**Kick-off: foundation-mixing kiosk with two robot arms**

Cosmetics shops want to mix liquid foundation to a shopper's measured skin shade while she watches. We will build a robotic retail kiosk with two arms behind a window. It doses, caps, mixes and labels one bottle per order. We plan 12 a year. The robot is to be our own design, because we service it ourselves.

**The bottle is given:** 30 ml, 30 mm square with 7 mm corners, 85 mm high, 24 mm neck, and a fluted 28 mm cap that seals at 1.4 N m. Filled, it weighs 0.12 kg and holds a loose mixing ball.

**The order:** a base and four pigments, up to 5 Pa s, each dosed within 0.02 g. The bottle is ready in five minutes.

**The arms:** 0.5 kg at each hand, and 600 mm from shoulder to grip.

**The shop**
- Dry indoor floor, 15 to 28 °C. The creams must stay above 20 °C.
- Closed, the kiosk passes a goods door 1.2 m wide and 2.2 m high, and is at most 2.1 m long.
- At most 500 kg. It rolls on its own wheels and can be lifted from above.
- 230 V, 1300 W.
- Staff can reach both sides. The back stands near a wall.

**People:** shoppers watch from the front and follow the order on a large screen. Staff run it from a smaller one with a card reader. Nobody may reach a moving arm. Guards stay locked until everything stands still, to EN ISO 14119, and there is an emergency stop outside. The top needs a place for the mobile router and for gift cartons up to 250 mm tall.

**Our means:** we build small series of shop machines, with machining, plastics, foundry, sheet metal, printing, coating and electronics firms close by, and catalogue drives and controls.

## Design

**What one order asks of the machine**

The bottle weighs only 0.12 kg, so the 0.5 kg at each hand sizes the arms. The harder jobs are sealing a cap at 1.4 N m, blending a thick cream, and dosing to hundredths of a gram beside moving arms and curious people.

**One cell, two service bays**

The robot stands in a middle cell 911 mm wide inside. Computer and label printer fill the left bay, and dosing fills the right. Switchgear sits in the cupboard below.

Dosing inside the cell would save a bay. But the pump stand alone is 335 mm wide, over a third of the cell, and both arms would have to work round it. Instead a shuttle with 200 mm of travel carries the bottle through a slot in the right wall. The printer's nose reaches through the left wall, where an arm wipes the bottle past the label.

**Seven axes, because two elbows share the space**

With six axes the hand's pose fixes the elbow. A seventh, a roll in the upper arm, lets each elbow move aside while its hand stays still.

From the shoulder's bending axis to the grip point, the straight arm measures 172.8 + 78.7 + 164.6 + 100.4 + 36 + 120 = 672.5 mm.

I estimate 3.9 kg of arm beyond that axis, centred 0.28 m out. Level and straight, it needs (3.9 × 0.28 + 0.5 × 0.67) × 9.81 = 14 N m.

**Three joint sizes for fourteen joints**

Every joint is a frameless motor on a 100:1 strain wave gear, with a crossed roller bearing at the output. Rated torque is motor torque less seal drag, times 100, times 0.7, or the gear's rating if that is lower.

| Joint | Rated | Needed |
|---|---|---|
| Shoulder, two axes | 15.7 N m | 14 |
| Elbow, two axes | 7.8 N m | about 6.4 |
| Wrist, three axes | 1.8 N m | about 1.4 |

One size throughout would be simpler. But a shoulder unit's bought parts weigh 0.47 kg more than a wrist unit's. Three of them half a metre out add 3 × 0.47 × 0.49 × 9.81 = 6.8 N m, and the shoulder fails.

Shoulder and elbow have spring brakes. The shoulder's 0.32 N m at the motor compares with 14/100 = 0.14 N m of load. The wrist has none.

A thin tube through each joint carries one harness to the hand. In the first joint, 67 cores, most of them 0.6 mm thick, fill about 67 × 0.6²/7.4² = 44% of the bore.

**Capping: turn the bottle, hold the cap**

The flange could turn the cap, but closing takes 450° and that axis has 458°. So a geared stepper turns the bottle in a square socket while the right hand holds the cap and follows it down. The drive is rated 1.45 N m and set to stop at 1.4.

Smooth jaws would slip: 20 N a side on a 14 mm radius gives under 0.2 N m at a friction of 0.3. Three teeth in each jaw therefore engage the cap's flutes.

**Mixing at 9 g is no job for an arm**

Shaking 20 mm at 15 Hz gives 0.01 × (2π × 15)² = 89 m/s². Done by the wrist, bottle and gripper alone need about 3 N m at the peak and over 2 N m on the mean, against 1.8 rated.

A voice-coil stage on the deck does it instead. Its 1.35 kg need 1.35 × (89 + 9.8) = 133 N at the peak, and it gives 150. A clamp holds the bottle, and 2.5 mm remain before each stop.

**Dosing by weight**

Five peristaltic pumps feed five needles over a load cell that reads 0.01 g. Counting pump turns alone would miss air and hose wear. At 12 ml/min, 5 Pa s cream loses about 1.35 bar in a 2 mm needle 53 mm long, so bore matters more than pump size. A full 30 ml takes 2.5 minutes. A drip tray lies under the needles whenever the bottle is away.

**A window that lifts without trapping a hand**

The middle hood swings up 55° from the roof. Shut, the electric cylinder acts only 63 mm from the hinge: 800 N × 0.063 m = 50 N m, against an estimated 46 N m of hood. A damped gas strut on the other edge takes about half, so the hood rises square. The cylinder can only push, so a closing hood can be lifted off a hand.

Eight spring-locked bolts hold the three hoods, two side doors and two hatches until every drive has stood for a second: robot, spindle, mixer and its clamp, shuttle, pumps and the window's cylinder. Waiting for robot, spindle and mixer alone could open the dosing bay on a shuttle that still runs at 80 mm/s. Coded switches also watch every guard that opens toward the arms or the dosing bay.

A stop button on the right side alone would be hard to see from the front. A second one therefore sits on the right hood, 1.1 m up, below the staff's screen. It rises with that hood, whose switch then keeps the arms and the dosing off.

**Making twelve a year**

- Cabinet: welded 40 × 40 × 2 steel tube with 1.5 mm sheet. A folded body without a frame loses, because doors and hoods open the front, both sides and much of the top, where sheet alone would leave only narrow rims.
- Deck: 12 mm aluminium, thick enough to tap for the robot's M5 screws. At 28 kg it weighs a third of steel.
- Arm brackets: milled 6061. Only 24 of each are needed a year, too few for casting tools. All cuts must be reachable in three holdings.
- Joint housings and arm sleeves: turned, so the bearing and pilot seats stay round the axis.
- Arm and torso covers: sintered PA12, which needs no tool and allows screw posts inside.
- Robot's base shell: ABS drawn hot over one raised tool, hence its drafted walls.
- Bottle seats: acetal, soft against glass and washable.

Motors, gears, bearings, pumps, stages, struts, locks, screens and supplies are bought.

**Wiring, assembly and service**

The mains switchgear sits under a screwed steel cover. Two contactors in series cut the drive supply, while the robot's logic stays on.

Each joint is built and tested as a unit. The forearm with its hand is joined aside and goes onto the elbow, and the whole then goes onto the shoulder, with the harness drawn through. The cabinet is welded and painted, then fitted with electrics, dosing and deck. The robot comes in through the front, and hoods and side doors follow. Wide holes, washers and shims absorb the frame's weld scatter.

Tie screws release a motor from its gear. But the unbroken harness runs through every motor, so replacing either one means drawing the harness back out of the arm first.

**Check against the brief**

- Size: met. 1863 mm long over handle and side stop button against 2100, 1086 mm deep over front stop button and inlet against 1200, 2000 mm high against 2200.
- Mass: estimated at 440 kg against 500, to be weighed. Two 340 kg eyes take it on a vertical pull, and four 250 kg castors carry it. The eyes stand in one line across the roof, 170 mm behind the cabinet's middle, so how level it hangs is to be tested, once its centre of mass is worked out and the eyes are moved over it.
- Reach: met, 672.5 mm against 600.
- Payload: to be tested. On the estimated arm masses the shoulder holds it, with only a tenth of its rated torque in hand.
- Cap torque: to be tested. The spindle's rated 1.45 N m is barely above the 1.4 needed, and the right hand's jaws and wrist must hold against it.
- Dose within 0.02 g, and five minutes an order: to be tested.
- Creams above 20 °C: a 150 W heater is to be set to 23 °C, and tested in a shop at 15 °C. Nothing cools them on a hot day; how warm they may get has to be asked of the buyer.
- 1300 W: met with the drives capped, and to be tested. The supplies and heater are rated 600 + 100 + 480 + 150 = 1330 W before losses, or 1630 W while the drive supply peaks at 900. The robot computer therefore holds the drives to 380 W. With supplies that are at least 85% efficient, the kiosk then takes (380 + 100 + 480)/0.85 + 150 = 1279 W. The cap may slow the arms, which the test of the five minutes must show.
- Guards and stops: fitted, and the bolts wait for every drive. Conformity with EN ISO 14119 is to be tested. The logic controller that draws the bolts isn't safety-rated, so their release needs a safety-rated standstill monitor.
- Screens, card reader, and a place for router and cartons: met. 23.6 and 10.1 inches, and a roof box 298 mm high inside against cartons of 250, with the router behind them.
- Mixing and labelling: to be tested with 5 Pa s cream. An arm's path past the printer's nose isn't in the model yet.
- Back near a wall: doors, hoods and drawers open elsewhere. The gap for mains plug and fan air has to be worked out.

Weak spots, still open:
- The one-sided arm brackets give an estimated 0.4 mm a newton sideways at the tool. The bottle seats therefore have 2 mm lead-ins, which catch a push of 2/0.4 = 5 N. If an arm is pushed harder as it sets a bottle down, the brackets need a second side.
- Without brakes, the wrist can sag when power fails or a stop button is pressed. Opening a guard cuts the drives too, so the robot computer parks the arms with their hands hanging at rest before a bolt is drawn. How far a hand falls after a stop is still to be calculated; if it can strike anything, the wrist needs brakes.
- The opening window swings 354 mm out toward the shopper. At its full 50 mm/s the cylinder would start the window's edge at 50 × 874/63 = 694 mm/s. The window therefore rises only after a staff card has been read, since shoppers can reach its button too, and only while staff hold that button under its right corner, with its edge at 100 mm/s, which takes about 8 s. The force of that edge on a person must be found before release, and the cylinder's driver limited to suit.

design.py (build123d, millimetres) builds the pieces and their assembly, and ends with product, the parts list, where each made piece names the folder of its shop programs. Its other words: bodies: what moves as one, the first standing still; joins: how the copies of a body hold; joints: a tree, each at 0 in the pose drawn; stops: copies that meet at the end of a range; loops: pins that close a linkage; couples: gears, screws, belts and cables; cables: drawn only; order: each copy with the way it comes from, and how far; show: about six seconds of the product at work; carries: the load of its use; yearly: how many are made in a year; spec: the ratings, loads, sizes and flows of such a product; drives: what moves each axis; tools: tool points with their payload. Part 1 of 7:

FILE: design.py
"""Foundation-mixing kiosk: a sheet steel cabinet round a robot with two seven-axis arms."""

import math
from contextlib import contextmanager
from functools import cache
from types import SimpleNamespace as Sizes

from build123d import *


YEARLY = 12

# Metric screws: pitch, clearance hole, socket head diameter and height (ISO 273, ISO 4762)
PITCH = {2: 0.4, 2.5: 0.45, 3: 0.5, 4: 0.7, 5: 0.8, 6: 1, 8: 1.25, 12: 1.75}
CLEAR = {2: 2.2, 2.5: 2.7, 3: 3.4, 4: 4.5, 5: 5.5, 6: 6.6, 8: 9}
SOCKET_HEAD = {2: (3.8, 2), 2.5: (4.5, 2.5), 3: (5.5, 3), 4: (7, 4), 5: (8.5, 5), 6: (10, 6), 8: (13, 8)}
BUTTON_HEAD = {3: (5.7, 1.65), 4: (7.6, 2.2), 5: (9.5, 2.75)}  # ISO 7380
NUT = {("ISO4032", 5): (8, 4.7)}  # across flats, height
RIVET_NUT, RIVET_NUT_SINK = {4: (6, 10.5, 4.5), 5: (7, 12.5, 5.5)}, 1  # hole, length, threaded length
CLINCH_NUT = {3: (4.2, 6.3, 1.5), 4: (5.4, 7.9, 2)}  # hole, body diameter and height
PAN_HEAD = {2.2: (4.2, 1.8), 2.9: (5.5, 2.4)}  # thread-forming screws
PRESS, SLIP = 0.02, 0.05  # interference of a press fit, play of a pilot or a bonded seat
BEARING_FIT = 0.008  # a ground k5 seat in its ring
# Every screw in the arms, the grippers, the spindle, the mixer and the hoods' pivots goes in with medium thread locker.
# Every cut edge of the cabinet's sheets is broken 0.3 by hand, when the welds are dressed and before the paint.
LEAD_IN = 0.3

# Materials and finishes
ALUMINIUM, SHEET_STEEL, TUBE_STEEL, STAINLESS, NYLON, ACETAL = "aluminium 6061-T6", "steel DC01", "mild steel S235", "stainless steel 304", "PA12", "acetal (POM)"
DARK_COAT, LIGHT_COAT, CELL_COAT = "#66655c paint", "#aaa69b paint", "#8fa3a3 paint"
ROBOT_WHITE, ROBOT_GREY, PAD_GREY = "#e4e6e3 paint", "#4b545b paint", "#4b545b plastic"

BASE_UP = (Align.CENTER, Align.CENTER, Align.MIN)
BASE_DOWN = (Align.CENTER, Align.CENTER, Align.MAX)
X, Y, Z = Vector(1, 0, 0), Vector(0, 1, 0), Vector(0, 0, 1)
HANDS = (-1, 1)


def polar(diameter, angles):
    return [(diameter / 2 * math.cos(math.radians(a)), diameter / 2 * math.sin(math.radians(a))) for a in angles]


def spaced(count, first=0):
    return [first + 360 / count * k for k in range(count)]


# ---------------------------------------------------------------- robot: axes

ROBOT_AT = (0, 495, 865)  # on the deck, under the shoulders
SHOULDER_AT = (67, -55, 415)  # middle of the left shoulder seam
SHOULDER_PITCH, SHOULDER_SPLAY, SHOULDER_CLOCK = 60, 20, 41  # axis 1 leans forward and outward; its zero is turned outward
SHOULDER_OFFSET, ELBOW_OFFSET, WRIST_OFFSET = 30, 40.5, 27
SHOULDER_RISE, UPPER_ARM, ELBOW_RISE, FOREARM, WRIST_RISE, FLANGE_RISE = 100, 172.8, 78.7, 164.6, 100.4, 36
AXES = ("1", "2", "7", "3", "4", "5", "6")
RANGES = ((-168.5, 168.5), (-143.5, 43.5), (-168.5, 168.5), (-123.5, 80), (-290, 290), (-88, 138), (-229, 229))
SPEEDS = (180, 180, 180, 180, 400, 400, 400)
POSE = {"left": (9, -118, 141, 6, -5, 31, 0), "right": (-6, -118, -148, 7, -1, 69, -2)}
FINGER_TRAVEL, FINGER_POSE = 25, {"left": 3, "right": 24}
PAYLOAD_KG = 0.5

# ---------------------------------------------------------------- robot: joint units
# z runs to the output from the circular spline's seat.

RATIO, GEAR_EFFICIENCY = 100, 0.7
OUTPUT_ANGLES = spaced(4, 45)
OUTPUT_PROUD, PILOT_DEPTH, PILOT_PLAY = 1.5, 1, 0.2
BOSS_SCREWS, CUP_PILOT_PLAY = 6, 0.01  # class 12.9: the flexspline's joint slips at 94, 42 and 9.5 N m, 1.5 times the peaks or more
READER_FLOOR, GUIDE_PROUD, GUIDE_SEAT, GUIDE_PLAY, DRILL_POINT, HUB_STRETCH = 1.4, 2, 0.6, 0.1, 0.3, 0.03
# socket: (ways, outer edge) of a flat latching socket, 1.2 pitch, 3 A a contact, 28 to 30 AWG; shoulder and elbow have two contacts a phase
SOCKET_PITCH, SOCKET_DEEP, SOCKET_HIGH = 1.2, 4.2, 2
WINDING_ROOM, STACK_STEP = 1, 0.6  # all round the winding heads; the shoulder that the stack stops on
# way: the size that the links' bushes and grooves for the harness follow. seal: outside and width of the lip seal on the cable tube. drag: of the seals at the rotor, N m
SEAL_GAP = 0.3


def joint_sizes(**given):
    s = Sizes(**given)
    s.face = s.cup + s.bearing_width  # output face
    s.boss_top = s.cup - 0.084 * s.teeth_d
    s.skirt = -s.spline_width - 2
    s.motor_flange = -s.spline_width - 3
    s.front_bearing = -s.spline_width - s.lip
    s.motor_floor = s.front_bearing - s.ball[2]
    s.stator_front = s.motor_floor - WINDING_ROOM
    s.stator_back = s.stator_front - s.stator_length
    s.winding_head, s.winding_r = 0.18 * s.stator_length, s.stator_d / 2 - STACK_STEP - WINDING_ROOM
    s.stack_front = s.stator_front - s.winding_head
    s.hub_end = s.hub_length + SEAL_GAP + s.seal[1]
    s.rear_bearing = s.stator_back - WINDING_ROOM
    s.motor_end = s.rear_bearing - s.spigot
    s.shield_back = s.rear_bearing - s.ball[2] - 1.2
    s.brake_back = s.shield_back - s.brake_length
    s.back = s.brake_back - s.encoder_length
    s.tie_spots = polar(s.tie_circle, spaced(s.ties, 30 if s.ties == 6 else 45))
    s.boss_spots = polar(s.boss_circle, spaced(BOSS_SCREWS))
    s.track = (s.encoder_length - READER_FLOOR - 1) / 2  # width of each encoder ring
    s.motor_track = s.brake_back - 0.5 - s.track
    s.socket_middle = s.socket[1] - SOCKET_DEEP / 2
    s.output_spots = polar(s.output_circle, OUTPUT_ANGLES)
    s.dowel_spot = (0, -s.output_circle / 2)
    s.mount_spots = polar(s.mount_circle, s.mount_angles)
    s.brake_spots = polar(s.brake_circle, spaced(3, 60))
    return s


SHOULDER_JOINT = joint_sizes(
    name="Shoulder", frame_size=17, gear_rated=24, gear_peak=54, teeth_d=43.18, spline_d=60, spline_width=6.5, cup=21.4, tie_circle=54, ties=6, screw=3, tie_length=35,
    boss_d=27.2, boss_bore=11, boss_circle=19, boss_screw=(5, 12), hub_d=18.8, hub_length=4.6, set_screw=3, set_length=4,
    bearing_d=62, bearing_width=12, output_d=44, output_circle=36, output_screw=4, dowel=3,
    housing_d=66, flange_d=80, flange=(-1, 3), mount_circle=73, mount_angles=spaced(6), mount_length=10, o_ring=(46, 1),
    motor_d=43, stator_d=38, stator_length=19, rotor_d=22, rotor_bore=14, motor_rated=0.23, motor_peak=0.6, motor_amps=6, lip=2, ball=(12, 21, 5), spigot=3,
    plug_bore=11, shaft_bore=8.6, tube=(8, 0.3), way=7, seal=(12, 3), drag=0.006, brake_d=39, brake_length=11, brake_circle=33, brake_torque=0.32, encoder_length=5, socket=(13, 17),
    grams=Sizes(spline=75, cup=30, plug=42, outer=115, inner=125, stator=72, rotor=17, brake=62, disc=6))
ELBOW_JOINT = joint_sizes(
    name="Elbow", frame_size=14, gear_rated=7.8, gear_peak=28, teeth_d=35.56, spline_d=50, spline_width=6, cup=18.5, tie_circle=44, ties=6, screw=3, tie_length=35,
    boss_d=23, boss_bore=11, boss_circle=17, boss_screw=(4, 10), hub_d=17, hub_length=4, set_screw=3, set_length=3,
    bearing_d=52, bearing_width=11, output_d=35, output_circle=28, output_screw=3, dowel=3,
    housing_d=56, flange_d=70, flange=(-1, 3), mount_circle=63, mount_angles=spaced(6), mount_length=10, o_ring=(37, 1),
    motor_d=36, stator_d=32, stator_length=16, rotor_d=19, rotor_bore=14, motor_rated=0.12, motor_peak=0.4, motor_amps=4, lip=2, ball=(12, 21, 5), spigot=3,
    plug_bore=11, shaft_bore=8.6, tube=(8, 0.3), way=7, seal=(12, 3), drag=0.006, brake_d=32, brake_length=11, brake_circle=26.5, brake_torque=0.14, encoder_length=5, socket=(13, 13),
    grams=Sizes(spline=45, cup=18, plug=25, outer=75, inner=70, stator=45, rotor=9, brake=40, disc=4))
WRIST_JOINT = joint_sizes(
    name="Wrist", frame_size=8, gear_rated=2.4, gear_peak=4.8, teeth_d=20.32, spline_d=30, spline_width=4, cup=15, tie_circle=25.5, ties=4, screw=2, tie_length=25,
    boss_d=14.5, boss_bore=6.5, boss_circle=10.5, boss_screw=(2.5, 6), hub_d=12, hub_length=3.1, set_screw=2, set_length=2.5,
    bearing_d=31, bearing_width=7, output_d=20, output_circle=15, output_screw=2, dowel=2,
    housing_d=33, flange_d=44, flange=(1, 4), mount_circle=39, mount_angles=(0, 105, 255), mount_length=8, o_ring=(21, 0.6),
    motor_d=21, stator_d=19, stator_length=16, rotor_d=11.6, rotor_bore=9, motor_rated=0.028, motor_peak=0.09, motor_amps=2, lip=1.5, ball=(8, 14, 4), spigot=2.5,
    plug_bore=7.5, shaft_bore=5.5, tube=(5, 0.3), way=4, seal=(9, 2), drag=0.002, brake_d=21, brake_length=0, brake_circle=0, brake_torque=0, encoder_length=4.5, socket=(8, 8.8),
    grams=Sizes(spline=13, cup=5, plug=7, outer=17, inner=15, stator=17, rotor=4))
JOINT_SIZES = (SHOULDER_JOINT, ELBOW_JOINT, WRIST_JOINT)
SHAFT_FLAT, BRAKE_FLAT, BEARING_FLOAT = 0.25, 0.5, 0.3
LEAD_HOLE, LEAD_RISE, LEAD_SLEEVE_WALL = 4, 1.5, 0.5  # where the motor leads leave the housing
LINER_WALL, LINER_LONG = 0.7, 11  # of the bushes that the harness runs in

# Where each bending joint's output face lies along its axis
SHOULDER_FACE, ELBOW_FACE, WRIST_FACE = 40, 33.5, 45
TOOL_FLANGE_D, TOOL_FLANGE_THICK, TOOL_CIRCLE, TOOL_SCREW = 40, 4, 31, 2.5
TOOL_PINS = polar(TOOL_CIRCLE, (90, 270))

# ---------------------------------------------------------------- robot: links
# Each link stands on its roll face at z = 0; its barrel lies along y at (offset, rise), on the side that hand gives.
# rows: (z, x0, x1, y0, y1, fullness) of the neck. horn: (z, x0, x1, y0, y1, inner corner, outer corner) of a neck that grows into its barrel's own section.
# barrel: (r, y) from its rim to its crown. scoop: heights of the face that clears the other link, and the radius in its corner. seam: y where the two covers part.
# The bracket inside. steps: (z, y) where its inner face steps. backing: (y, z, x0, x1) of the terraces that thicken it toward the cover.
# domes: (y, radius) of those round the barrel's axis. ways: (from, to, floor) of its grooves for the harness, whose corners follow. recess: round the cheek's bush.

COVER_WALL, COVER_GAP, POST_D, COVER_SCREW, COVER_SCREW_LENGTH, COVER_PILOT = 2, 0.2, 6.5, 2.2, 19, 1.7
SCOOP_LIP, BARREL_RIM, PAD_FACE, COVER_SEAM = 3, 1, 52, 10
SHOULDER_BARREL = [(42, PAD_FACE - 2), (42, PAD_FACE), (29, 64), (29, 70, 1.5), (0, 71)]  # the boss that the pad lies round
SHOULDER_ROOM = [(39, PAD_FACE - 6), (39, PAD_FACE - 0.2), (27, 63), (27, 68), (0, 69)]
SHOULDER_PAD = [(PAD_FACE, 47.5, 65), (57, 47, 63), (62, 44.5, 57), (66, 40.5, 49), (69, 36, 40), (70.5, 31.5, 33)]  # egg-shaped sections: (y, radius, length of the tip)
PAD_TILT, PAD_PLAY = 17, 0.05  # the tip points at the link's root
ELBOW_BARREL = [(41, 8), (41, 42), (40.4, 42.5), (40.4, 49, 12), (21, 70, 4), (15, 70), (15, 66), (0, 66)]
ELBOW_ROOM = [(39, 5), (39, 40.5), (38.4, 41.5), (38.4, 48.2, 10), (23.5, 64), (0, 64)]
CAP_D, CAP_THICK = 29.6, 2
SYNC_MARK = (116, 11, 22, 1.6)  # the calibration rib on the shoulder's barrel: its angle, ends and width

SHOULDER_LINK = Sizes(
    name="Shoulder", hand=-1, offset=SHOULDER_OFFSET, rise=SHOULDER_RISE, finish=ROBOT_WHITE, barrel=SHOULDER_BARREL, room=SHOULDER_ROOM, rim=BARREL_RIM, scoop=(9, 33, 22), seam=COVER_SEAM, opening=42.5,
    horn=[(0.5, -43.5, 43.5, -43.5, 43.5, 43, 43), (14, -43, 45, -44, 47, 43, 40), (32, -39, 47.5, -43, 53, 42, 28), (52, -32, 55.5, -42, 54, 41, 14), (72, -23, 71, -42, 54, 41, 7), (88, -19, 77, -42, 54, 41, 5),
          (SHOULDER_RISE, -18, 78, -42, 54, 41, 5)],
    below=SHOULDER_JOINT, joint=SHOULDER_JOINT, foot=(28, -26, 28, 7), strut=(17, 28), ring=(41.5, -5.6, 8), reach=[(21, 72), (44, 72)], posts=[(-12, 16), (20, 30)], cable_hole=(2, 20))
UPPER_ARM_LINK = Sizes(
    name="Upper arm", hand=-1, offset=SHOULDER_OFFSET, rise=78, finish=ROBOT_WHITE, barrel=SHOULDER_BARREL, room=SHOULDER_ROOM, rim=BARREL_RIM, scoop=(11, 21, 12), seam=COVER_SEAM, opening=42.5,
    horn=[(0, -36, 36, -36, 36, 35.5, 35.5), (7, -36, 37, -36, 41, 35.5, 34), (18, -34, 42, -36, 52, 35, 25), (34, -30, 57, -36, 54, 35, 12), (50, -24, 71, -36, 54, 35, 7), (66, -19, 77, -36, 54, 35, 5),
          (78, -18, 78, -36, 54, 35, 5)],
    below=ELBOW_JOINT, joint=SHOULDER_JOINT, foot=(20, -20, 24, 6), strut=(14, 24), face=SHOULDER_FACE, cheek=(27, 6), recess=16.5, steps=[(6, 14)],
    backing=[(35.5, 22, -12, 15), (41.5, 38, -10, 40)], domes=[(45.5, 45), (50, 39.5), (54, 32)],
    posts=[(-11.5, 14), (14, 15)], cable_hole=(1, 15), ways=[((5, 19), (16, 32), 29), ((16, 32), (17, 42), 35.5), ((17, 42), (22.5, 52), 41.5), ((22.5, 52), (30, 72), 46)],
    harness=[(SHOULDER_OFFSET, 51.5, 78), (24.5, 50.5, 52.5), (17, 45.5, 40.5), (16, 36.5, 33), (1, 29.5, 15.5), (2, 8, 15), (0, 0, 10)])
ELBOW_LINK = Sizes(
    name="Elbow", hand=1, offset=ELBOW_OFFSET, rise=ELBOW_RISE, finish=ROBOT_GREY, barrel=ELBOW_BARREL, room=ELBOW_ROOM, rim=ELBOW_BARREL[0][1], scoop=(13, 28, 0), seam=None, opening=38.5, horn=None,
    rows=[(0.5, -42, 42, -42, 42, 2), (12, -40, 41, -41, 42, 2.1), (30, -29, 42, -40, 42, 2.6), (50, -17, 48, -40, 41.5, 3.2), (75, -5, 55, -40, 41, 4), (100, 8, 55, -40, 40, 4)],
    below=ELBOW_JOINT, joint=ELBOW_JOINT, foot=(22, -20, 24, 6), strut=(14, 24), ring=(38, -7, 7), reach=[(22, 62), (48, 56)], posts=[(-9.5, 14), (18, 17)], cable_hole=(3, 15))
FOREARM_LINK = Sizes(
    name="Forearm", hand=1, offset=ELBOW_OFFSET, rise=72, finish=ROBOT_GREY, barrel=ELBOW_BARREL, room=ELBOW_ROOM, rim=ELBOW_BARREL[0][1], scoop=(11, 26, 0), seam=None, opening=38.5, horn=None,
    rows=[(0, -33, 33, -33, 33, 2), (10, -31, 33, -33, 34, 2.1), (25, -24, 38, -34, 38, 2.6), (45, -13, 48, -38, 41.5, 3.2), (70, -3, 55, -40, 41, 4), (93, 8, 55, -40, 40, 4)],
    below=ELBOW_JOINT, joint=ELBOW_JOINT, foot=(19, -20, 23, 6), strut=(14, 23), face=ELBOW_FACE, cheek=(22, 5), recess=16.5, steps=[(6, 14)],
    backing=[(31, 22, -7, 12), (34.5, 36, 0, 40)], domes=[(44, 37.5), (49, 33.5)],
    posts=[(-9.5, 13), (15, 15)], cable_hole=(3, 15), ways=[((7, 19), (19, 31), 27), ((19, 31), (23, 38), 31), ((23, 38), (25, 42), 34.5), ((25, 42), (38, 55), 38.5), ((38, 55), (40.5, 67), 38.5)],
    harness=[(ELBOW_OFFSET, 43.5, 72), (38, 44.5, 56), (26, 41.5, 44), (19, 31.5, 31), (4, 28.5, 15.5), (1, 8, 15), (0, 0, 10)])
WRIST_LINK = Sizes(
    name="Wrist", hand=1, offset=WRIST_OFFSET, rise=WRIST_RISE, finish=ROBOT_GREY, barrel=None, rim=27, scoop=(12, 37, 22), seam=None, opening=23.5,
    horn=[(0.5, -34, 34, -34, 34, 33.5, 33.5), (12, -33, 35, -32, 42, 33, 32), (30, -27, 39, -20, 55, 30, 28), (52, -17, 46, -2, 62, 24, 23), (74, -7, 53, 8, 63, 17, 19), (90, -2.5, 55.7, 10, 63, 14, 17),
          (WRIST_RISE, -2, 56, 10, 63, 14, 17)],
    below=WRIST_JOINT, joint=WRIST_JOINT, foot=(13, -13, 24, 4), strut=(14, 24), face=WRIST_FACE, cheek=(14, 3), recess=20, steps=[(4, 14), (28.5, 29.6)],
    backing=[(34.5, 17, -12, 15), (39, 31, -4, 12), (41.5, 44, 1, 16)], domes=[(48, 24), (52, 18.5)],
    posts=[(-6, 10), (10, 10)], cable_hole=(2, 11), ways=[((2, 14), (2, 20), 28), ((2, 20), (4, 34), 33), ((4, 34), (23, 74), 37.5), ((23, 74), (25, 84), 41.5), ((25, 84), (27, 98), 48)],
    harness=[(WRIST_OFFSET, 51.5, WRIST_RISE), (25, 51.5, 84.5), (22.5, 40.5, 74), (4, 39.5, 34), (2, 35, 20), (2, 28, 11), (1, 8, 11), (0, 0, 6)])
GEAR_ROOM, COLLAR_DROP, WAY_EXTRA = 1.5, 12, 1.5  # round a gear housing; of a ring's collar below its axis; a groove's width over the joint's way
LINKS = (SHOULDER_LINK, UPPER_ARM_LINK, ELBOW_LINK, FOREARM_LINK, WRIST_LINK)

# Sleeves stand on their link's roll face; outside: radius at the foot and at the far end; pad: z from and to
PAD_THICK, PAD_RIB, PAD_SCREW = 3, 4.5, 3
UPPER_ARM_SLEEVE = Sizes(name="Upper arm", link=UPPER_ARM_LINK, joint=ELBOW_JOINT, face=UPPER_ARM - UPPER_ARM_LINK.rise, outside=(33.5, 40), pad=(6, 86), rim=42.5, mouth=36, room=26, screws=(18, 58))
FOREARM_SLEEVE = Sizes(name="Forearm", link=FOREARM_LINK, joint=WRIST_JOINT, face=FOREARM - FOREARM_LINK.rise, outside=(29.5, 32.5), pad=(6, 85), rim=34.5, mouth=29, room=25, screws=(18, 58))
SLEEVES = (UPPER_ARM_SLEEVE, FOREARM_SLEEVE)
SLEEVE_FLOOR, CABLE_BORE = 7, 14

# The hand link lies about axis 5 (y); axis 6 runs along z at x = -WRIST_OFFSET
HAND_RING, HAND_PLATE, HAND_PLATE_END = (23.5, 19, 24), (23, 6, 11), -17
HAND_GUSSET = (-37, 11.5, -14)  # how far it reaches along x, y and z
HAND_BODY = [(0, -40), (16, -39, 18), (26, -25, 18), (26, 31, 7), (0, 31)]
HAND_ROOM = [(0, -38.3), (15.1, -37.4, 16.4), (24.4, -24.4, 16.4), (24.4, 29.4, 5.4), (0, 29.4)]
HAND_ROWS = [(-17, -38, 26.5, -27, 27, 2), (-4, -49, 28.5, -30, 29, 2.2), (12, -49, 28, -30, 28.5, 2.2), (28, -37, 25.5, -26, 25.5, 2.1), (42, -24, 21, -21, 21, 2), (52, -16.5, 16.5, -16.5, 16.5, 2),
             (57, -11, 11, -11, 11, 2)]  # along -y
HAND_DIMPLE = (15, 1.5)  # in the cone's tip: diameter and depth
HAND_WALL, HAND_SEAM, HAND_POSTS, HAND_TIES = 1.6, 2, [(-43.5, 11.5), (-43.5, -11.5)], [(16.5, -3), (-10, -28)]

# Gripper, on the tool flange
GRIPPER_ROWS = [(-3.5, -24, 24, -24, 24, 2), (10, -33, 33, -30.5, 30.5, 2.1), (34, -36.5, 36.5, -31.5, 31.5, 2.3), (60, -35, 35, -26.5, 26.5, 2.8), (79, -34, 34, -20, 20, 5)]
GRIPPER_WALL, GRIPPER_BASE, GRIPPER_TIE = 1.6, (41, 4), (27, 38)
GRIPPER_PILLAR_LENGTHS, GRIPPER_PILLARS = (12, 50), [(-15, 0), (15, 0)]
GUIDE, GUIDE_FLOOR, FACE_PLATE_THICK = (58, 32, 12), 6, 1.5
GEAR_MODULE, PINION_TEETH, PINION_WIDTH, RACK_SPAN, RACK_BACK, RACK_HIGH = 0.5, 24, 5, (-30, 15), 13.5, 5.8
GRIP_MOTOR, GRIP_MOTOR_SCREWS, GRIP_SHAFT, GRIP_SHAFT_FLAT = (16, 42), [(-5.5, 0), (5.5, 0)], 3, 0.5
FINGER_SCREWS, FINGER_LENGTH, FINGER_WIDE, FINGER_THICK, FINGER_HEEL = [(7, 10.5), (12, 10.5)], 56, 30, 19, 5
JAW_WIDE, JAW_FROM, JAW_TIP, FINGER_FOOT_LONG = 38, 27, (11, 10), 15  # the jaw's width and where it begins; its tip's thickness and the bevel's length
CAP_HOLLOW, CAP_FLUTES, CAP_TOOTH = (14.2, 3.2, 38), 16, (1, 1.6, 0.9)  # for the fluted cap of 28: radius, depth, height on the finger; a tooth's height, foot and tip
FACE_PLATE_SCREWS = [(-24, 0), (24, 0)]
GRIPPER_BOARD, GRIP_MOTOR_PLUG = (42, 38), (0, 14)
BOARD_THICK, BOARD_SPACER = 1.6, 8

# ---------------------------------------------------------------- robot: torso

BASE_WIDE, BASE_FRONT, BASE_BACK, BASE_WALL, BASE_DRAFT, BASE_ROUND = 399, -150, 347, 2.8, 6, 9  # the wall is drawn down from 4 mm sheet
TOE_INSIDE, TOE_OUTSIDE, TOE_HIGH, BASE_HIGH, BASE_KNEE = 84, 170, 26, 82, 200
PEDESTAL_FRONT, PEDESTAL_BACK, PEDESTAL_LIP, PEDESTAL_HIGH, PEDESTAL_HALF, PEDESTAL_ROUND = 25, 322, 24, 120, 108, 7
FOOT_SCREWS = [(hand * x, y) for hand in HANDS for x in (108, 147) for y in (-70, 42)]
FOOT_PINS, FOOT_SEAT, FOOT_COUNTERBORE = [(-127, -14), (127, -14)], 20, 12
PIN_SLOT = (9, 11)  # for the second dowel: length and depth
BASE_PLATE = [(95, 60, 10), (95, -95, 10), (162, -95, 10), (162, 70, 30), (100, 160, 40), (100, 305, 10)]  # one half
BASE_WINDOW, BASE_PILLAR, BASE_PILLARS = (-55, 55, 165, 255, 15), 100, [(hand * 55, y) for hand in HANDS for y in (135, 290)]
COLUMN_HALF, COLUMN_FRONT, COLUMN_BACK, COLUMN_TOP, COLUMN_CORNER, SHELL_WALL = 97, 116, 312, 350, 14, 2.5
# Chest sections from the nose back: (y, z of the middle, lean, half width, half height, fullness below, fullness above). The top falls from the lamp like a roof.
CHEST_ROWS = [(-64, 420, 30, 8, 10, 2, 2), (-60, 418, 30, 66, 37, 2.4, 2.4), (-41, 406, 30, 104, 67, 2.6, 2.7), (-15, 402, 27, 125, 79.5, 3, 2.1), (30, 399.5, 19, 136, 86.5, 2.9, 1.85),
              (85, 396, 8, 138, 90, 2.6, 1.7), (180, 383, 0, 130, 88, 3, 2.3), (260, 375, 0, 120, 82, 4, 3.3), (319, 371, 0, 110, 78, 4.5, 3.9)]
CHEST_SEAM, CHIN_SEAM, COLUMN_SEAM, COVER_SEAM_GAP = 420, 290, 210, 0.4
CHEST_END = 305  # where the top cover meets the rear one
COLLAR, COLLAR_PLAY, COLLAR_POST = (44, 55, 9), 0.3, (10, 6.5)  # small radius, large radius, length; a post's diameter and counterbore
COLLAR_POSTS, COLLAR_FOOT = polar(92, (-30, 30)), (-46, 0)  # the screws stand outboard
BRAKE_BUTTON_AT, BRAKE_BUTTON_DIP, BUTTON_BOSS = (109.5, 105, 326), 50, (19, 6)  # under each flank of the chest; it faces so many degrees down
CHEST_LAMP, LAMP_BOSS, CHEST_SLOT = (0, 79, 486), 10, (6, 394, 416)
TORSO_COVER_SCREWS = [(y, z) for y in (150, 270) for z in (150, 260, 428)] + [(150, 357)]
TORSO_FAN, TORSO_VENTS = (0, 365, 60, 25), range(200, 260, 10)
RACK_EARTH = (279, 200)

# The frame inside the torso
YOKE_HALF, YOKE_HIGH, YOKE_CORNER, YOKE_BACK, YOKE_SCREW_SEAT = 100, 48, 20, -72, -58
RIB_INSIDE, RIB_THICK, RIB_FRONT, RIB_BACK, RIB_TOP, RIB_SCREWS = 78, 8, 126, 294, 437, (140, 210, 280)
RIB_MIDDLE = RIB_INSIDE + RIB_THICK / 2
YOKE_SCREWS = [(hand * RIB_MIDDLE, y) for hand in HANDS for y in (-39, 39)]
RIB_WINDOWS = [[(152, low, 15), (268, low, 15), (268, high, 15), (152, high, 15)] for low, high in ((50, 130), (175, 240), (282, 345))] + [[(45, 365, 12), (268, 385, 12), (268, 412, 12), (68, 412, 12)]]
DRIVE_BOARD, DRIVE_BOARD_AT, DRIVE_BOARD_SCREWS = (160, 220), (210, 260), [(x, y) for x in (-74, 74) for y in (-104, 104)]
DRIVE_BOARD_PROPS = [(76, -24), (76, 24), (-62, 10)]  # under the plugs
AXIS_PLUGS, DRIVE_PLUGS = [(68, y) for y in range(-84, 85, 24)], {"supply": (-52, 0), "bus": (-52, 20), "back-up": (-52, -20), "release": (-52, 40)}  # the last axis plug is the tool's
RACK_SPAN_Y, RACK_TOP, RACK_FOOT, RACK_THICK, RACK_SCREWS = (130, 290), 446, 28, 4, [(18, 150), (18, 270)]

# ---------------------------------------------------------------- cabinet: skin

WIDE, DEEP, HIGH = 1800, 1040, 1700
SHEET, PLATE, BEND, GAP = 1.5, 3, 1.5, 3
HOOD_EDGE, BAY_EDGE, CURVE, HINGE_LINE = 885, 477, 170, 520
PLINTH_BOTTOM, PLINTH_TOP, DOOR_TOP, WAIST, APRON_TOP, DECK = 92, 215, 720, 825, 1002, ROBOT_AT[2]
DOOR_SEAMS, DOOR_DEEP, DOOR_BOTTOM, DRAWER_LIP = (226, 365, 747), 20, PLINTH_TOP + 2, 15
PIER = DOOR_SEAMS[1] - DOOR_SEAMS[0] - GAP
SIDE_BAY, SIDE_BAY_WIDE = (HOOD_EDGE + BAY_EDGE) / 2, HOOD_EDGE - BAY_EDGE
WINDOW_HALF, WINDOW_SILL, WINDOW_END, WINDOW_LAP, WINDOW_THICK = 426, 1033, 465, 12, 5
HATCH_AT, HATCH_WIDE, HATCH_SPAN, HATCH_LATCH = 225, 402, (838, 991), 959
KNOB_LEVEL, BUTTON_LEVEL, APRON_BUTTON, READER_LEVEL, FRONT_STOP_LEVEL, PANEL_PLAY = 795, 861, 452, 1248, 1100, 0.3
KNOB_LATCH = Sizes(name="Knob latch", what="quarter-turn knob latch 19 mm, chrome, with detent", thread=19, head=(26, 3), barrel=19, grip=(30, 20), reach=25, crank=0, finish="chrome")
FLUSH_LATCH = Sizes(name="Flush latch", what="flush quarter-turn latch 44 mm, with detent", thread=44, head=(51, 5), barrel=8, grip=(34, 6), reach=38, crank=6.1, finish="#e8e2d0 plastic")
DISPLAY = Sizes(name="Display", what="panel-mount touch monitor 23.6 inch, 24 V 30 W", grams=4600, glow="#8fc4e8", wide=356, high=590, level=1208, screen=(291, 516), deep=42)
CONTROL_SCREEN = Sizes(name="Control screen", what="panel-mount operator screen 10.1 inch, 24 V 8 W", grams=1000, glow="#9db7d4", wide=284, high=200, level=1404, screen=(223, 125), deep=36)
BEZEL_LAP, BEZEL_THICK, BEZEL_HOLE = 14, 6, 4  # the display's far-set screws have wide holes
ROOF_HINGES, SIDE_HINGES, EYE_BOLTS = (-805, -565, -415, 0, 415, 565, 805), (1060, 1446), (528, 690)
SIDE_DOOR, SIDE_DOOR_CURVE, SIDE_HANDLE = (30, 990, 880, 1660), 135, (780, 1160, 128)
ROOF_BOX, ROOF_BOX_AT, ROOF_BOX_CORNER, HAND_SLOT = (380, 320, 300), 830, 25, (106, 22, 230)
ROOF_BOX_SCREWS, ROOF_SCREWS = [(x, y) for x in (-121, 121) for y in (-167, 140)], [(-685, 980), (-656, 980)]
ROOF_CABLE_HOLE, CORD_GRIP = (-515, 975), (12, 6)  # hole, cord

# ---------------------------------------------------------------- cabinet: frame

FRAME_SECTION, BRACE_SECTION, BOW_SECTION = (40, 2, 3), (30, 2, 3), (20, 1.5, 2)  # square tube: side, wall, corner
TUBE, BRACE, BOW = FRAME_SECTION[0], BRACE_SECTION[0], BOW_SECTION[0]
FRAME_X, FRAME_FRONT, FRAME_REAR = WIDE / 2 - SHEET - TUBE / 2, 40 + TUBE / 2, DEEP - SHEET - TUBE / 2  # centre lines
DECK_THICK, DECK_RAIL, DECK_SCREWS = 12, 195, (-400, 0, 400)
BASE_RAIL, MID_RAIL, WAIST_RAIL, ROOF_RAIL = 140, DOOR_TOP - 2 - TUBE / 2, DECK - DECK_THICK - TUBE / 2, HIGH - SHEET - TUBE / 2
FRAME_BOTTOM, FRAME_MIDDLE, FRONT_POST_TOP = BASE_RAIL - TUBE / 2, (FRAME_FRONT + FRAME_REAR) / 2, 1520
HINGE_RAIL, NOSE_END, BAY_LEVEL = HINGE_LINE + GAP / 2 + TUBE / 2, 340, WAIST_RAIL + TUBE / 2 + PLATE
CASTOR_PLATE, CASTOR_SCREWS = (180, 130, 10), [(x, y) for x in (-35, 35) for y in (-35, 35)]
REAR_SCREWS, REAR_SEAM = (-800, -300, 300, 800), MID_RAIL + TUBE / 2
SLIDE_LEVEL, SLIDE_THICK, SLIDE_LENGTH, SLIDE_TRAVEL, SLIDE_FIXINGS, DRAWER_FIXINGS = MID_RAIL + TUBE, 12.7, 400, 280, (40, 240), (80, 320)
DRAWER_BOX, DRAWER_BACK = (725, 800, 440), 772  # bottom, top, depth
PIVOT_INSET, PIVOT_DEPTH, DOOR_PIVOTS, HATCH_PIVOTS, PIVOT_PIN, KNUCKLE_TOP = 12, 8, (-190, 168), (-150, 128), (5, 20), 22
CATCHES, SIDE_CATCH, DOOR_SWITCH_LEVEL, SILL_LIP, BUMPER = (-715, 190, 715), (972, 1122, 20), 1300, (16.8, 807), (10, 3)
PUSH_LATCH, LATCH_GRIP, CATCH_SLEEVE, HINGE_PACKER = (10, 40, 2.5), 0.09, 14, (10, 60)  # the latch: barrel diameter and length, plunger with the door shut
PANE_WAY = (450, 11.5)  # the window hood's lip is cut back for the pane to pass: half the width, and what stays
HOOD_LIP, WINDOW_HOOD_LIP, HOOD_LUG, HOOD_ANCHOR = 34, 20, (25, 1545), (367, 1612)
BOSS, PIVOT_SCREW, EYE_WIDE, LUG_THICK = (16, 18), (8, 12, 6, 11), 10, 6  # the screw, ISO 7379: shoulder diameter and length, thread and its length
STRUT_LONG, STRUT_TRAVEL, STRUT_END, STRUT_FORCES, CYLINDER_TRAVEL = 485, 200, 50, {"left": 450, "right": 350}, 150  # each strut lifts 1.3 times its open hood, and 0.7 of the shut one
# The window hood's strut, on the left: its lug's pivot (y, z) and thickness; its force, length between eyes and stroke; its damping in N for each mm a second
DAMPER_LUG, DAMPER_LUG_THICK, DAMPER_FORCE, DAMPER_LONG, DAMPER_TRAVEL, DAMPING = (100, 1650), 8, 120, 435, 170, 4
DOOR_FRAME = (85, 950, 905, 1620)  # outside the tubes that are welded into a side door: y from and to, z from and to
MAINS_DUCT, DUCT_FLANGE, DUCT_SCREWS = (115, 235, 90), 22, [(x, y) for x in (103, 247) for y in (620, 960)]  # x from and to, height
INLET_AT, STOP_AT, CABINET_FAN, CELL_FAN, REAR_VENTS = (190, 215), (150, 785), (-330, 480), (-385, 1570), range(-42, 45, 12)
INLET_CLIP, STRAP_LOOPS = (205, 800), {"hood": 30, "side door": 115, "cupboard": 65, "panel": 0}  # how far each kind of earth strap hangs down; a side door's is 270 long and needs 205 at 180 degrees
EARTH_STUD, EARTH_TAB, TERMINAL_THICK, TERMINAL_REACH = (150, 880), 10, 0.8, 17
HOOD_STRAPS, DOOR_STRAP, CUPBOARD_STRAP, REAR_STRAP = {"left hood": -790, "window hood": -435, "right hood": 790}, 1300, 450, -650
CABLE_RAIL, HOOD_CLIP, CLIP_RISE, HOOD_LEADS = (760, MID_RAIL - 21), 325, 5, {"left": -SIDE_BAY, "right": SIDE_BAY + 60}
HINGE = Sizes(long=60, leaf=24, thick=3, rise=6, screws=[(-18, 16), (18, 16)])
CABLE_HOLE, DECK_HOLES, BAY_HOLE = 40, [(0, 935), (100, 190)], (580, 930)
SIGN_HOLE, SIGN_HOLE_D, WALL_HOLE = (940, 1554), 10, (930, 1630)  # in the cell's right wall; the upper one, for hood cylinder and light bar
HOOD_SWITCH_AT, BAY_SWITCH_AT, LEDGE_SHEET, LIFTING_BAR = (-464, 13), (488, 29), 2, 25
# Spring-locked bolts hold every hood, side door and hatch until the drives stand. Without power a screwdriver draws them, beginning with the doors' behind the screwed rear panel.
LOCK, LOCK_SCREWS, LOCK_LUG, BOLT_D, BOLT_LEVEL, BOLT_TRAVEL, KEEPER_HIGH, KEEPER_END = (56, 28, 52), [(-28, -21), (-28, 21)], 2.6, 10, 38, 12, 22, 14
HOOD_LOCK, DOOR_LOCK, KEEPER_GAP = (BAY_EDGE + GAP / 2 + BOW / 2, 112), (835, 930), 6.5  # where bolt and keeper cross
WINDOW_LOCK, WINDOW_LOCK_SEAT, LOCK_BRACKET = (BAY_EDGE - GAP / 2 - BOW / 2, 71), 992, (513, 26, 9)  # the bracket: x of its leg, half its width at the seat and at the foot
HATCH_LOCK, CODE_TAG, CODE_DISC, TAG_GRIP = (290, 78), (6, 4), (20, 4), 0.4  # what a guard switch reads, in a hood's lip or on a flat door: diameter and length; the tag's interference
HATCH_SWITCH_AT, WASHER, BIG_HOLE, FRAME_PLAY, SHIM = 365, (5.3, 15, 2), 8, 3, (4.3, 9, 0.8)  # wide holes, edge play and shims take up the welded frame's scatter
SMALL_HOLE, MIXER_HOLE, CELL_FAN_HOLE = 16, (400, 400), (-425, 1470)

# ---------------------------------------------------------------- cell and bays

CELL_HALF, CELL_BACK, CELL_SLOT = BAY_EDGE - TUBE / 2 - SHEET, FRAME_REAR - TUBE / 2 - SHEET, (445, 618, 880, 1185)
WALL_STRAP, WALL_TOP = (36, 1190, 1420), ROOF_RAIL - TUBE / 2 - 2.5
WALL_SCREWS = [(CELL_SLOT[1] + y, z) for y in (-10, 10) for z in (1200, 1410)]
LEDGE, LEDGE_TOP, LEDGE_SCREWS = (0, 452, 70, 225), 1025, [(60, 238), (394, 238)]
NEST_AT, NEST_FLANGE, NEST_BLOCK, NEST_SCREWS, BOTTLE = (48, 148), (70, 84, 10), (70, 58, 59), [(0, -36), (0, 36)], 30  # the bottle of 30 ml is square, 85 high, with a 24 mm neck and a mixing ball
NEST_MIDDLE, NEST_LUG, NEST_NOTCH, NEST_SCREW_SEAT = 48, (16, 54), 48, 6  # the raised middle's width; width and height of the lug at each end; the floor of the four notched corners
BOTTLE_PLAY, BOTTLE_CORNER, NEST_FLOOR, NEST_LEAD, CUP_DEEP, CUP_LEAD, CUP_SCREW_SEAT = 0.5, 7, 22, 2, 24, 2, 6  # the play is that of each side
SPINDLE_AT, SPINDLE_HOLE, SPINDLE_MOUNT = (167, 135), 58, 1005
GEAR_HEAD, GEAR_HEAD_SCREWS, SPINDLE_SHAFT, SPINDLE_FLAT, SPINDLE_MOTOR_LONG = (36, 32), polar(28, spaced(4, 45)), 8, 3, 94
SPINDLE_DISC, SPINDLE_BAND, SPINDLE_CUP, SPINDLE_DISC_SCREWS = (52, 1023, 1034), (32, 1047), (42, 57, 1076, 1082), polar(26, (90, 270))
# The mixer stands behind the ledge; its sizes are from the middle of its nest, on the deck
MIXER_AT, MIXER_PLATE, MIXER_LEVEL, MIXER_CLAMP = (300, 315), (-42, 50, -42, 82), 25, (0, 60)
MIXER_STROKE, MIXER_SHAKE = 25, 20  # the stage's travel between its stops, and the shake in the middle of it
MIXER_MOTOR, MIXER_MIDDLE, MIXER_CARRIAGE, MIXER_FOOT = (60, 130, 80, 110), 15, (60, 28, 80), 5  # x from and to, width, height; the carriage's width, bottom and top
MIXER_FEET = [(x, MIXER_MIDDLE + y) for x in (72, 118) for y in (-47, 47)]
MIXER_SCREWS, MIXER_TURN = [(MIXER_MIDDLE + y, z) for y in (-20, 20) for z in (46, 72)], Rot(0, 0, -90)  # the turn is that of nest and clamp
CLAMP_LEVEL, CLAMP_HIGH, CLAMP_REACH, CLAMP_TRAVEL = NEST_BLOCK[2] + 5, 74, 41, 6  # the open pad stands 4 off the bottle
SHUTTLE_Y, STAGE_SPAN, SHUTTLE_RANGE, SHUTTLE_AT, CARRIER_REACH = 530, (505, 860), (400, 600), 505, 140
STAGE_HIGH, STAGE_SCREWS, CARRIAGE_SCREWS = 40, [(x, y) for x in (40, 260) for y in (-32, 32)], [(x, y) for x in (-15, 15) for y in (-15, 15)]
SCALE_HIGH, SCALE_THREAD, SCALE_SCREWS = 10, 4.6, [(x, y) for x in (-26, 26) for y in (-32, 32)]  # under the shuttle's nest
TRAY, TRAY_WALL, TRAY_FLOOR = (39, 215, 25, 20), 3, 6.5  # from the shuttle's nest: from, to, half width, height
STAND, STAND_Y, STAND_SCREWS = (515, 850, 1330), 640, [(540, 660), (825, 660)]
PUMP_XS, PUMP_LEVEL, HOSE_LEVEL, NEEDLE_LEVEL, NEEDLE_SPOTS = range(552, 830, 65), 1250, 1165, 1060, polar(12, spaced(5, 90))
PUMP_MOTOR, PUMP_HOLE = (28, 75), 37  # NEMA 11 with its gear head and driver
PUMP_SCREWS, NEEDLE_ARM_SCREWS = [(0, -26), (0, 26)], [(-14, 25), (14, 25)]
RESERVOIR, RESERVOIR_Y, NEEDLE_ARM_THICK, BOTTLE_SENSOR_LEVEL = (60, 250), 800, 4, 985
# A pump moves 0.28 ml a turn in 1000 full steps. It doses fast to 0.2 g short of the shade's recipe, then by steps until the scale reads it to 0.01 g; a dose that is short stops the order.
SUCTION_HOSE, HOSE, NEEDLE_BORE = 8, 6, 2  # clear food-grade polyurethane 8 x 6 and 6 x 4: at 12 ml/min of a paste of 5 Pa s the pump sucks 0.16 bar and presses 1.7
ELECTRIC_PLATE, ELECTRIC_Y, DIN_RAILS, DIN_SCREWS = (480, 490, 4), 515, (380, 215), (-195, 195)
SWITCH_COVER, SWITCH_COVER_SCREWS, SWITCH_COVER_VENTS = (440, 490, 145), [(x, y) for x in (-231, 231) for y in (80, 420)], (*range(30, 90, 12), *range(410, 470, 12))
CABLE_STRIP, SIGNAL_STRIP, PUMP_STRIP, BEHIND_PLATE = (240, 16), (-65, 445), (-80, 128), 35
MAINS_HOLES = {"heater": (90, 125), "robot": (120, 125), "earth": (150, 50), "inlet": (190, 50)}
PUMP_BOARD, PUMP_BOARD_AT, PUMP_BOARD_SCREWS = (150, 80), (-100, 68), [(x, y) for x in (-70, 70) for y in (-35, 35)]
PUMP_PLUGS, LEVEL_PLUGS, PUMP_BOARD_PLUG = [(x, -30) for x in range(-30, 51, 20)], [(x, 30) for x in range(-30, 51, 20)], (-55, 25)
SCALE_PLUG = (-55, -30)
CYLINDER_SLOPE, CYLINDER_SQUARE = 2.7, 44
CYLINDER_MOTOR_HALF, CYLINDER_END = 20, 585
LEAD_TURN, MOTOR_LOOP = HOOD_ANCHOR[0] + 23, 42  # the cylinder's lead: y of its turn, and the width of its loop behind the motor
WALL_CLIPS, MOTOR_CLIP = (700, 460), 510  # its clips, along the wall and along the cylinder
SIGN_AT, SIGN_BUBBLE, SIGN_TUBE, SIGN_STANDOFF, SIGN_SCREWS = (200, 1515), (198, 90), 8, 8, [(-165, 10), (165, 10)]
SIGN_TAIL = [(-18, -90), (-48, -141), (-81, -166), (-118, -176), (-99, -143), (-85, -112), (-95, -90)]
SIGN_STROKES = [[(-116, 60), (-132, -49)], [(-124, -18), (-95, 8), (-84, -10), (-84, -44), (-69, -58), (-46, -43), (-30, -3), (-42, 17), (-56, 0), (-53, -32), (-39, -53), (-20, -56), (3, -34), (12, 27),
                (0, 47), (-12, 27), (-9, -24), (12, -48), (41, -51), (62, -23), (66, 25), (49, 46), (35, 24), (43, -31), (57, -57), (76, -48), (90, -17), (109, 3), (147, 4)],
                [(90, -17), (100, -52), (119, -64), (138, -46), (135, -19), (120, 2)]]
LIGHT_BAR, LIGHT_SCREWS = (800, 24, 12), (-385, 385)

# Bought units with a fixing lug at each end: size, and place on their plate
LUG, LUG_HIGH, LUG_SCREW = 12, 2, 3


def unit(name, what, size, grams, at, finish="zinc steel", turn=0):
    spots = [(hand * (size[0] + LUG) / 2, 0) for hand in HANDS]
    return Sizes(name=name, what=what, size=size, grams=grams, at=at, finish=finish, turn=turn, spots=spots, seats=polar(size[0] + LUG, (turn, turn + 180)))


RACK_UNITS = {1: [unit("Drive supply", "servo supply 230 V to 48 V, 12.5 A, 600 W, 900 W peak, 85% efficient, adjustable, with braking clamp, on its brackets", (215, 115, 40), 1100, (210, 250)),
                  unit("Measurement unit", "encoder interface with back-up battery, 24 V, 14 channels", (50, 110, 26), 180, (210, 408), "black plastic")],
              -1: [unit("Robot computer", "fanless motion computer, 24 V 25 W, with safety inputs", (150, 120, 40), 1100, (210, 228), "black paint"),
                   unit("Logic supply", "switching supply 230 V to 24 V, 4.5 A, 100 W, 85% efficient, on its brackets", (99, 97, 30), 340, (210, 378))]}
BAY_UNITS = {-1: [unit("Kiosk computer", "fanless box computer, 24 V 45 W, with video output", (200, 150, 55), 2100, (-680, 330), "black paint"),
                  unit("Label printer", "thermal label printer with peeler, 24 V 60 W, 60 mm roll", (190, 150, 140), 1700, (-575, 560), "#3a3c40 plastic", 90)],
             1: [unit("Bay heater", "touch-safe cabinet fan heater 230 V 150 W, double insulated, with thermostat and thermal fuse", (110, 75, 65), 450, (750, 930), "black plastic")]}
PRINTER, PEELER, PEELER_LEVEL, PEELER_PLAY = BAY_UNITS[-1][1], (70, 14, 52), 100, 3  # its nose offers the label through the cell's wall, where an arm wipes the bottle past it
ROUTER = unit("Router", "mobile network router, 24 V 6 W", (130, 85, 30), 290, (0, 0), "black plastic")
# Modules on the 35 mm rails: name, what, rail, x of each copy, (width, height, depth), grams
DIN_MODULES = [("Breaker", "residual current breaker with overload 2-pole, 230 V 10 A, 30 mA", 1, [172], (36, 85, 68), 220),
               ("Mains terminals", "spring terminal row 12-way with earth clamps, 400 V 24 A", 1, [115], (60, 55, 42), 130),
               ("Contactor", "safety contactor 4-pole, 230 V 16 A, coil 24 V, mirror contact", 1, [5, 55], (45, 78, 75), 350),
               ("Cabinet supply", "rail supply 230 V to 24 V, 20 A, 480 W, 85% efficient", 1, [-70], (85, 125, 128), 1500),
               ("Safety relay", "two-channel safety relay 24 V, 3 contacts 6 A", 1, [-160, -133], (22.5, 99, 114), 210),  # the stop's, the guards'
               ("Terminal row", "double-deck spring terminal row 96-way with 16 branch fuses, 24 V 24 A", 0, [SIGNAL_STRIP[0]], (240, 55, 42), 720),
               ("Logic controller", "logic controller 24 V, 16 inputs, 16 outputs, 3 pulse axes, RS-485", 0, [125], (130, 100, 75), 480)]


def fitting(name, what, size, head, deep, finish, grams, hollow=None, round=0.8, pitch=1):
    return Sizes(name=name, what=what, thread=size, pitch=pitch, head=head, deep=deep, threaded=14, finish=finish, grams=grams, hollow=hollow, round=round)


BUTTON = fitting("Button", "momentary push button 22 mm, ring-lit blue, 24 V 0.2 A", 22, (28, 2.5), 30, "stainless steel", 28, (14, 22, 1.5))
READER = fitting("Reader", "round card reader 30 mm, 24 V", 30, (38, 5), 34, "black plastic", 40, (0, 20, 2), 2)
GUARD_SWITCH = fitting("Guard switch", "RFID safety switch M12, taught to one coded tag, two channels, 6 mm range, 24 V", 12, (15, 1.5), 45, "nickel", 30)
BOTTLE_SENSOR = fitting("Bottle sensor", "diffuse light sensor M12, 150 mm range, 24 V", 12, (15, 4), 45, "nickel", 25, (0, 9, 1))
STOP_BUTTON = fitting("Stop button", "mushroom emergency stop for a 22 mm hole, twist release, two NC contacts 3 A", 22, (29.5, 11), 47, "yellow plastic", 55, (0, 16, 16), pitch=1.5)
CHEST_LIGHT = fitting("Chest lamp", "dome indicator 12 mm, amber, 24 V 0.5 W", 12, (18, 14), 22, "#ffc400 plastic", 6, None, 8)
TORSO_SOCKET = fitting("Torso socket", "keyed round panel inlet 20 mm, 4 poles and earth, 250 V 10 A", 20, (26, 10), 16, "nickel", 22, (0, 17, 8))
SIGNAL_SOCKET = fitting("Signal socket", "A-coded M12 panel socket for 12 signal cores, 30 V 1.5 A", 16, (20, 4), 16, "nickel", 20, (0, 12, 9), 0.4, 1.5)
BRAKE_BUTTON = fitting("Brake button", "flat push button 12 mm, two poles, 24 V 2 A", 12, (15, 2), 20, "#8d969b plastic", 6, (9, 10, 0.8))
REAR_SOCKETS = [(SIGNAL_SOCKET, -35, 160), (TORSO_SOCKET, 35, 160)]  # neither plug fits the other's socket
STOP_TRAVEL = 5
INLET, INLET_SCREWS, BOOT_STRETCH, OUTLET_AT = (27.5, 47.5, 32), [(-20, 0), (20, 0)], 0.9, (-670.5, 980)


# ---------------------------------------------------------------- sketches and features that many pieces share

def outline(points, plane=Plane.XY):
    """A face through points (u, v); a third number rounds that corner."""
    face = Face(Wire.make_polygon([Vector(p[0], p[1]) for p in points]))
    for p in points:
        if len(p) > 2 and p[2]:
            face = face.fillet_2d(p[2], [face.vertices().sort_by_distance((p[0], p[1], 0))[0]])
    return plane * (face if face.normal_at().Z > 0 else -face)


def oblong(u0, u1, v0, v1, radius=0, plane=Plane.XY):
    return outline([(u0, v0, radius), (u1, v0, radius), (u1, v1, radius), (u0, v1, radius)], plane)


def across_x(x):
    """Sketch plane for (y, z), looking along +x."""
    return Plane.YZ.offset(x)


def across_y(y):
    """Sketch plane for (x, z); its normal is -y."""
    return Plane.XZ.offset(-y)


def across_z(z):
    return Plane.XY.offset(z)


def block(x0, x1, y0, y1, z0, z1, radius=0, mode=Mode.ADD):
    """A box between limits, with rounded upright edges."""
    extrude(oblong(x0, x1, y0, y1, radius, across_z(z0)), z1 - z0, dir=Z, mode=mode)


def rod(start, way, diameter, length, mode=Mode.ADD):
    """A round boss, or with SUBTRACT a hole, from start along way."""
    with Locations(Plane(start, z_dir=way)):
        Cylinder(diameter / 2, length, align=BASE_UP, mode=mode)


def bore(start, way, diameter, length):
    rod(start, way, diameter, length, Mode.SUBTRACT)


def bores(*holes, mode=Mode.SUBTRACT):
    """Several holes (start, way, diameter, length) in one cut."""
    add([Solid.make_cylinder(diameter / 2, length, Plane(start, z_dir=way)) for start, way, diameter, length in holes], mode=mode)


def blind_thread(start, way, size, depth):
    """A tapped hole, with the tap drill three pitches deeper."""
    bore(start, way, size, depth)
    bore(start, way, round(size - PITCH[size], 1), depth + 3 * PITCH[size])


def chamfered(points, size=LEAD_IN):
    """A turned profile (r, z) with a lead-in on each square outside corner."""
    corners = [Vector(*p) for p in points]
    turning = sum(a.cross(b).Z for a, b in zip(corners, corners[1:] + corners[:1]))
    out = []
    for before, here, after in zip(corners[-1:] + corners, corners, corners[1:] + corners[:1]):
        a, b = here - before, after - here
        square = a.normalized().cross(b.normalized()).Z * math.copysign(1, turning) > 0.9
        if square and here.X > 0 and min(a.length, b.length) > 2.5 * size:
            out += [here - a.normalized() * size, here + b.normalized() * size]
        else:
            out.append(here)
    return [(round(p.X, 4), round(p.Y, 4)) for p in out]


def spin(profile, mode=Mode.ADD):
    """Revolves a profile (r, z) about z."""
    revolve(outline(profile, Plane.XZ), Axis.Z, mode=mode)


def ring_profile(inside, outside, z0, z1):
    return [(inside / 2, z0), (outside / 2, z0), (outside / 2, z1), (inside / 2, z1)]


def holes(spots, diameter):
    """Through holes along z."""
    with Locations(*spots):
        Cylinder(diameter / 2, 400, mode=Mode.SUBTRACT)


def full_section(plane, level, u0, u1, v0, v1, fullness, above=None):
    """A closed curve between limits: fullness 2 is an ellipse, 5 nearly a rectangle. above: that of its upper half, if it differs."""
    pulls, ends = [min((8 * 2 ** (-1 / n) - 4) / 3, 1) for n in (fullness, above or fullness, above or fullness, fullness)], [-Y, X, Y, -X]
    spot = lambda p: plane.from_local_coords(((u0 + u1 + (u1 - u0) * p.X) / 2, (v0 + v1 + (v1 - v0) * p.Y) / 2, level))
    return Face(Wire([Edge.make_bezier(spot(a), spot(a + b * pull), spot(b + a * pull), spot(b)) for a, b, pull in zip(ends, ends[1:] + ends[:1], pulls)]))


def evenly(rows, lengths, count):
    """Rows at even steps, on curves that pass through the given ones without overshoot. lengths: from row to row."""
    rates = [[(v - u) / long for u, v in zip(a, b)] for a, b, long in zip(rows, rows[1:], lengths)]
    slopes = [rates[0], *([2 * p * q / (p + q) if p * q > 0 else 0 for p, q in zip(a, b)] for a, b in zip(rates, rates[1:])), rates[-1]]
    out = []
    for i in range(count):
        run, k = i * sum(lengths) / (count - 1), 0
        while k < len(lengths) - 1 and run > lengths[k]:
            run, k = run - lengths[k], k + 1
        t, long = run / lengths[k], lengths[k]
        out.append([(1 + 2 * t) * (1 - t) ** 2 * a + t * (1 - t) ** 2 * long * p + t * t * (3 - 2 * t) * b + t * t * (t - 1) * long * q for a, b, p, q in zip(rows[k], rows[k + 1], slopes[k], slopes[k + 1])])
    return out


def flowing(rows, wall=0, plane=Plane.XY, ends=(0, 0), mode=Mode.ADD):
    """Lofts rows (level, u0, u1, v0, v1, fullness); with a wall, the room inside, its ends moved by ends."""
    sections = []
    for k, (level, *limits, fullness) in enumerate(rows):
        before, after = rows[max(k - 1, 0)], rows[min(k + 1, len(rows) - 1)]
        lean = [math.hypot(1, (b - a) / (after[0] - before[0])) for a, b in zip(before[1:5], after[1:5])]
        limits = [v + wall * more * way for v, more, way in zip(limits, lean, (1, -1, 1, -1))]
        sections.append(full_section(plane, level + ends[0] * (k == 0) + ends[1] * (k == len(rows) - 1), *limits, fullness))
    loft(sections, mode=mode)


def keep_largest(part):
    return max(part.solids(), key=lambda solid: solid.volume)


def thread(size, start, end, male=False, pitch=None):
    return {"male": male, "d": size, "pitch": pitch or PITCH[size], "from": list(start), "to": list(end)}


def tapped(size, spots, z0, z1):
    return [thread(size, (*spot, z0), (*spot, z1)) for spot in spots]


# ---------------------------------------------------------------- standard parts

def hexagon_socket(size, top, depth):
    with BuildSketch(across_z(top)) as key:
        RegularPolygon(0.4 * size, 6, major_radius=False)
    extrude(key.sketch, -depth, mode=Mode.SUBTRACT)


def make_socket_screw(size, length):
    head, high = SOCKET_HEAD[size]
    with BuildPart() as screw:
        spin([(0, -length), (0.38 * size, -length), (size / 2, 0.12 * size - length), (size / 2, 0), (head / 2, 0), (head / 2, high), (0, high)])
        hexagon_socket(size, high, 0.55 * high)
    return screw.part


def make_button_screw(size, length):
    head, high = BUTTON_HEAD[size]
    with BuildPart() as screw:
        spin([(0, -length), (0.38 * size, -length), (size / 2, 0.12 * size - length), (size / 2, 0), (head / 2, 0), (head / 2, 0.2 * high), (0.27 * head, high), (0, high)])
        hexagon_socket(0.78 * size, high, 0.6 * high)
    return screw.part


def make_tapping_screw(size, length):
    head, high = PAN_HEAD[size]
    with BuildPart() as screw:
        spin([(0, -length), (0.1 * size, -length), (size / 2, 0.8 * size - length), (size / 2, 0), (head / 2, 0), (head / 2, 0.55 * high), (0.33 * head, high), (0, high)])
        for wide, long in ((0.1, 0.55), (0.55, 0.1)):
            block(-wide * size, wide * size, -long * size, long * size, 0.5 * high, high, mode=Mode.SUBTRACT)
    return screw.part


def make_set_screw(size, length):
    with BuildPart() as screw:
        spin([(0, -length), (0.38 * size, -length), (size / 2, 0.12 * size - length), (size / 2, 0), (0, 0)])
        hexagon_socket(0.6 * size, 0, 0.4 * length)
    return screw.part


def make_dowel(size, length):
    with BuildPart() as pin:
        spin(chamfered(ring_profile(0, size, 0, length), 0.1 * size))
    return pin.part


def make_nut(size, flats, high):
    with BuildPart() as nut:
        with BuildSketch():
            RegularPolygon(flats / 2, 6, major_radius=False)
            Circle(size / 2, mode=Mode.SUBTRACT)
        extrude(amount=high)
    return nut.part


def make_rivet_nut(size):
    """Its countersunk head lies flush at z = 0."""
    hole, long, threaded = RIVET_NUT[size]
    neck = size / 2 + 0.3
    with BuildPart() as nut:
        spin([(neck, 0), (hole / 2 + RIVET_NUT_SINK, 0), (hole / 2, -RIVET_NUT_SINK), (hole / 2, -long), (size / 2, -long), (size / 2, threaded - long), (neck, threaded - long)])
    return nut.part


def make_clinch_nut(size):
    hole, body, high = CLINCH_NUT[size]
    with BuildPart() as nut:
        spin([(size / 2, -0.9), (hole / 2, -0.9), (hole / 2, 0), (body / 2, 0), (body / 2, high), (size / 2, high)])
    return nut.part


def make_pivot_screw():
    shoulder, long, size, threaded = PIVOT_SCREW
    with BuildPart() as screw:
        spin([(0, -threaded), (0.38 * size, -threaded), (size / 2, 0.12 * size - threaded), (size / 2, 0), (shoulder / 2, 0), (shoulder / 2, long), (6.5, long), (6.5, long + 5.5), (0, long + 5.5)])
        hexagon_socket(5, long + 5.5, 3.3)
    return screw.part


def make_ring(inside, outside, width):
    with BuildPart() as ring:
        spin(ring_profile(inside, outside, 0, width))
    return ring.part


def make_o_ring(inside, cord):
    with BuildPart() as ring:
        Torus((inside + cord) / 2, cord / 2)
    return ring.part


def make_pillar(size, flats, length, stud):
    """Hexagon spacer: a stud below z = 0, a tapped hole from the top."""
    with BuildPart() as pillar:
        with BuildSketch():
            RegularPolygon(flats / 2, 6, major_radius=False)
        extrude(amount=length)
        rod((0, 0, 0), -Z, size, stud)
        bore((0, 0, length), -Z, size, min(length - 1, 3 * size))
    return pillar.part
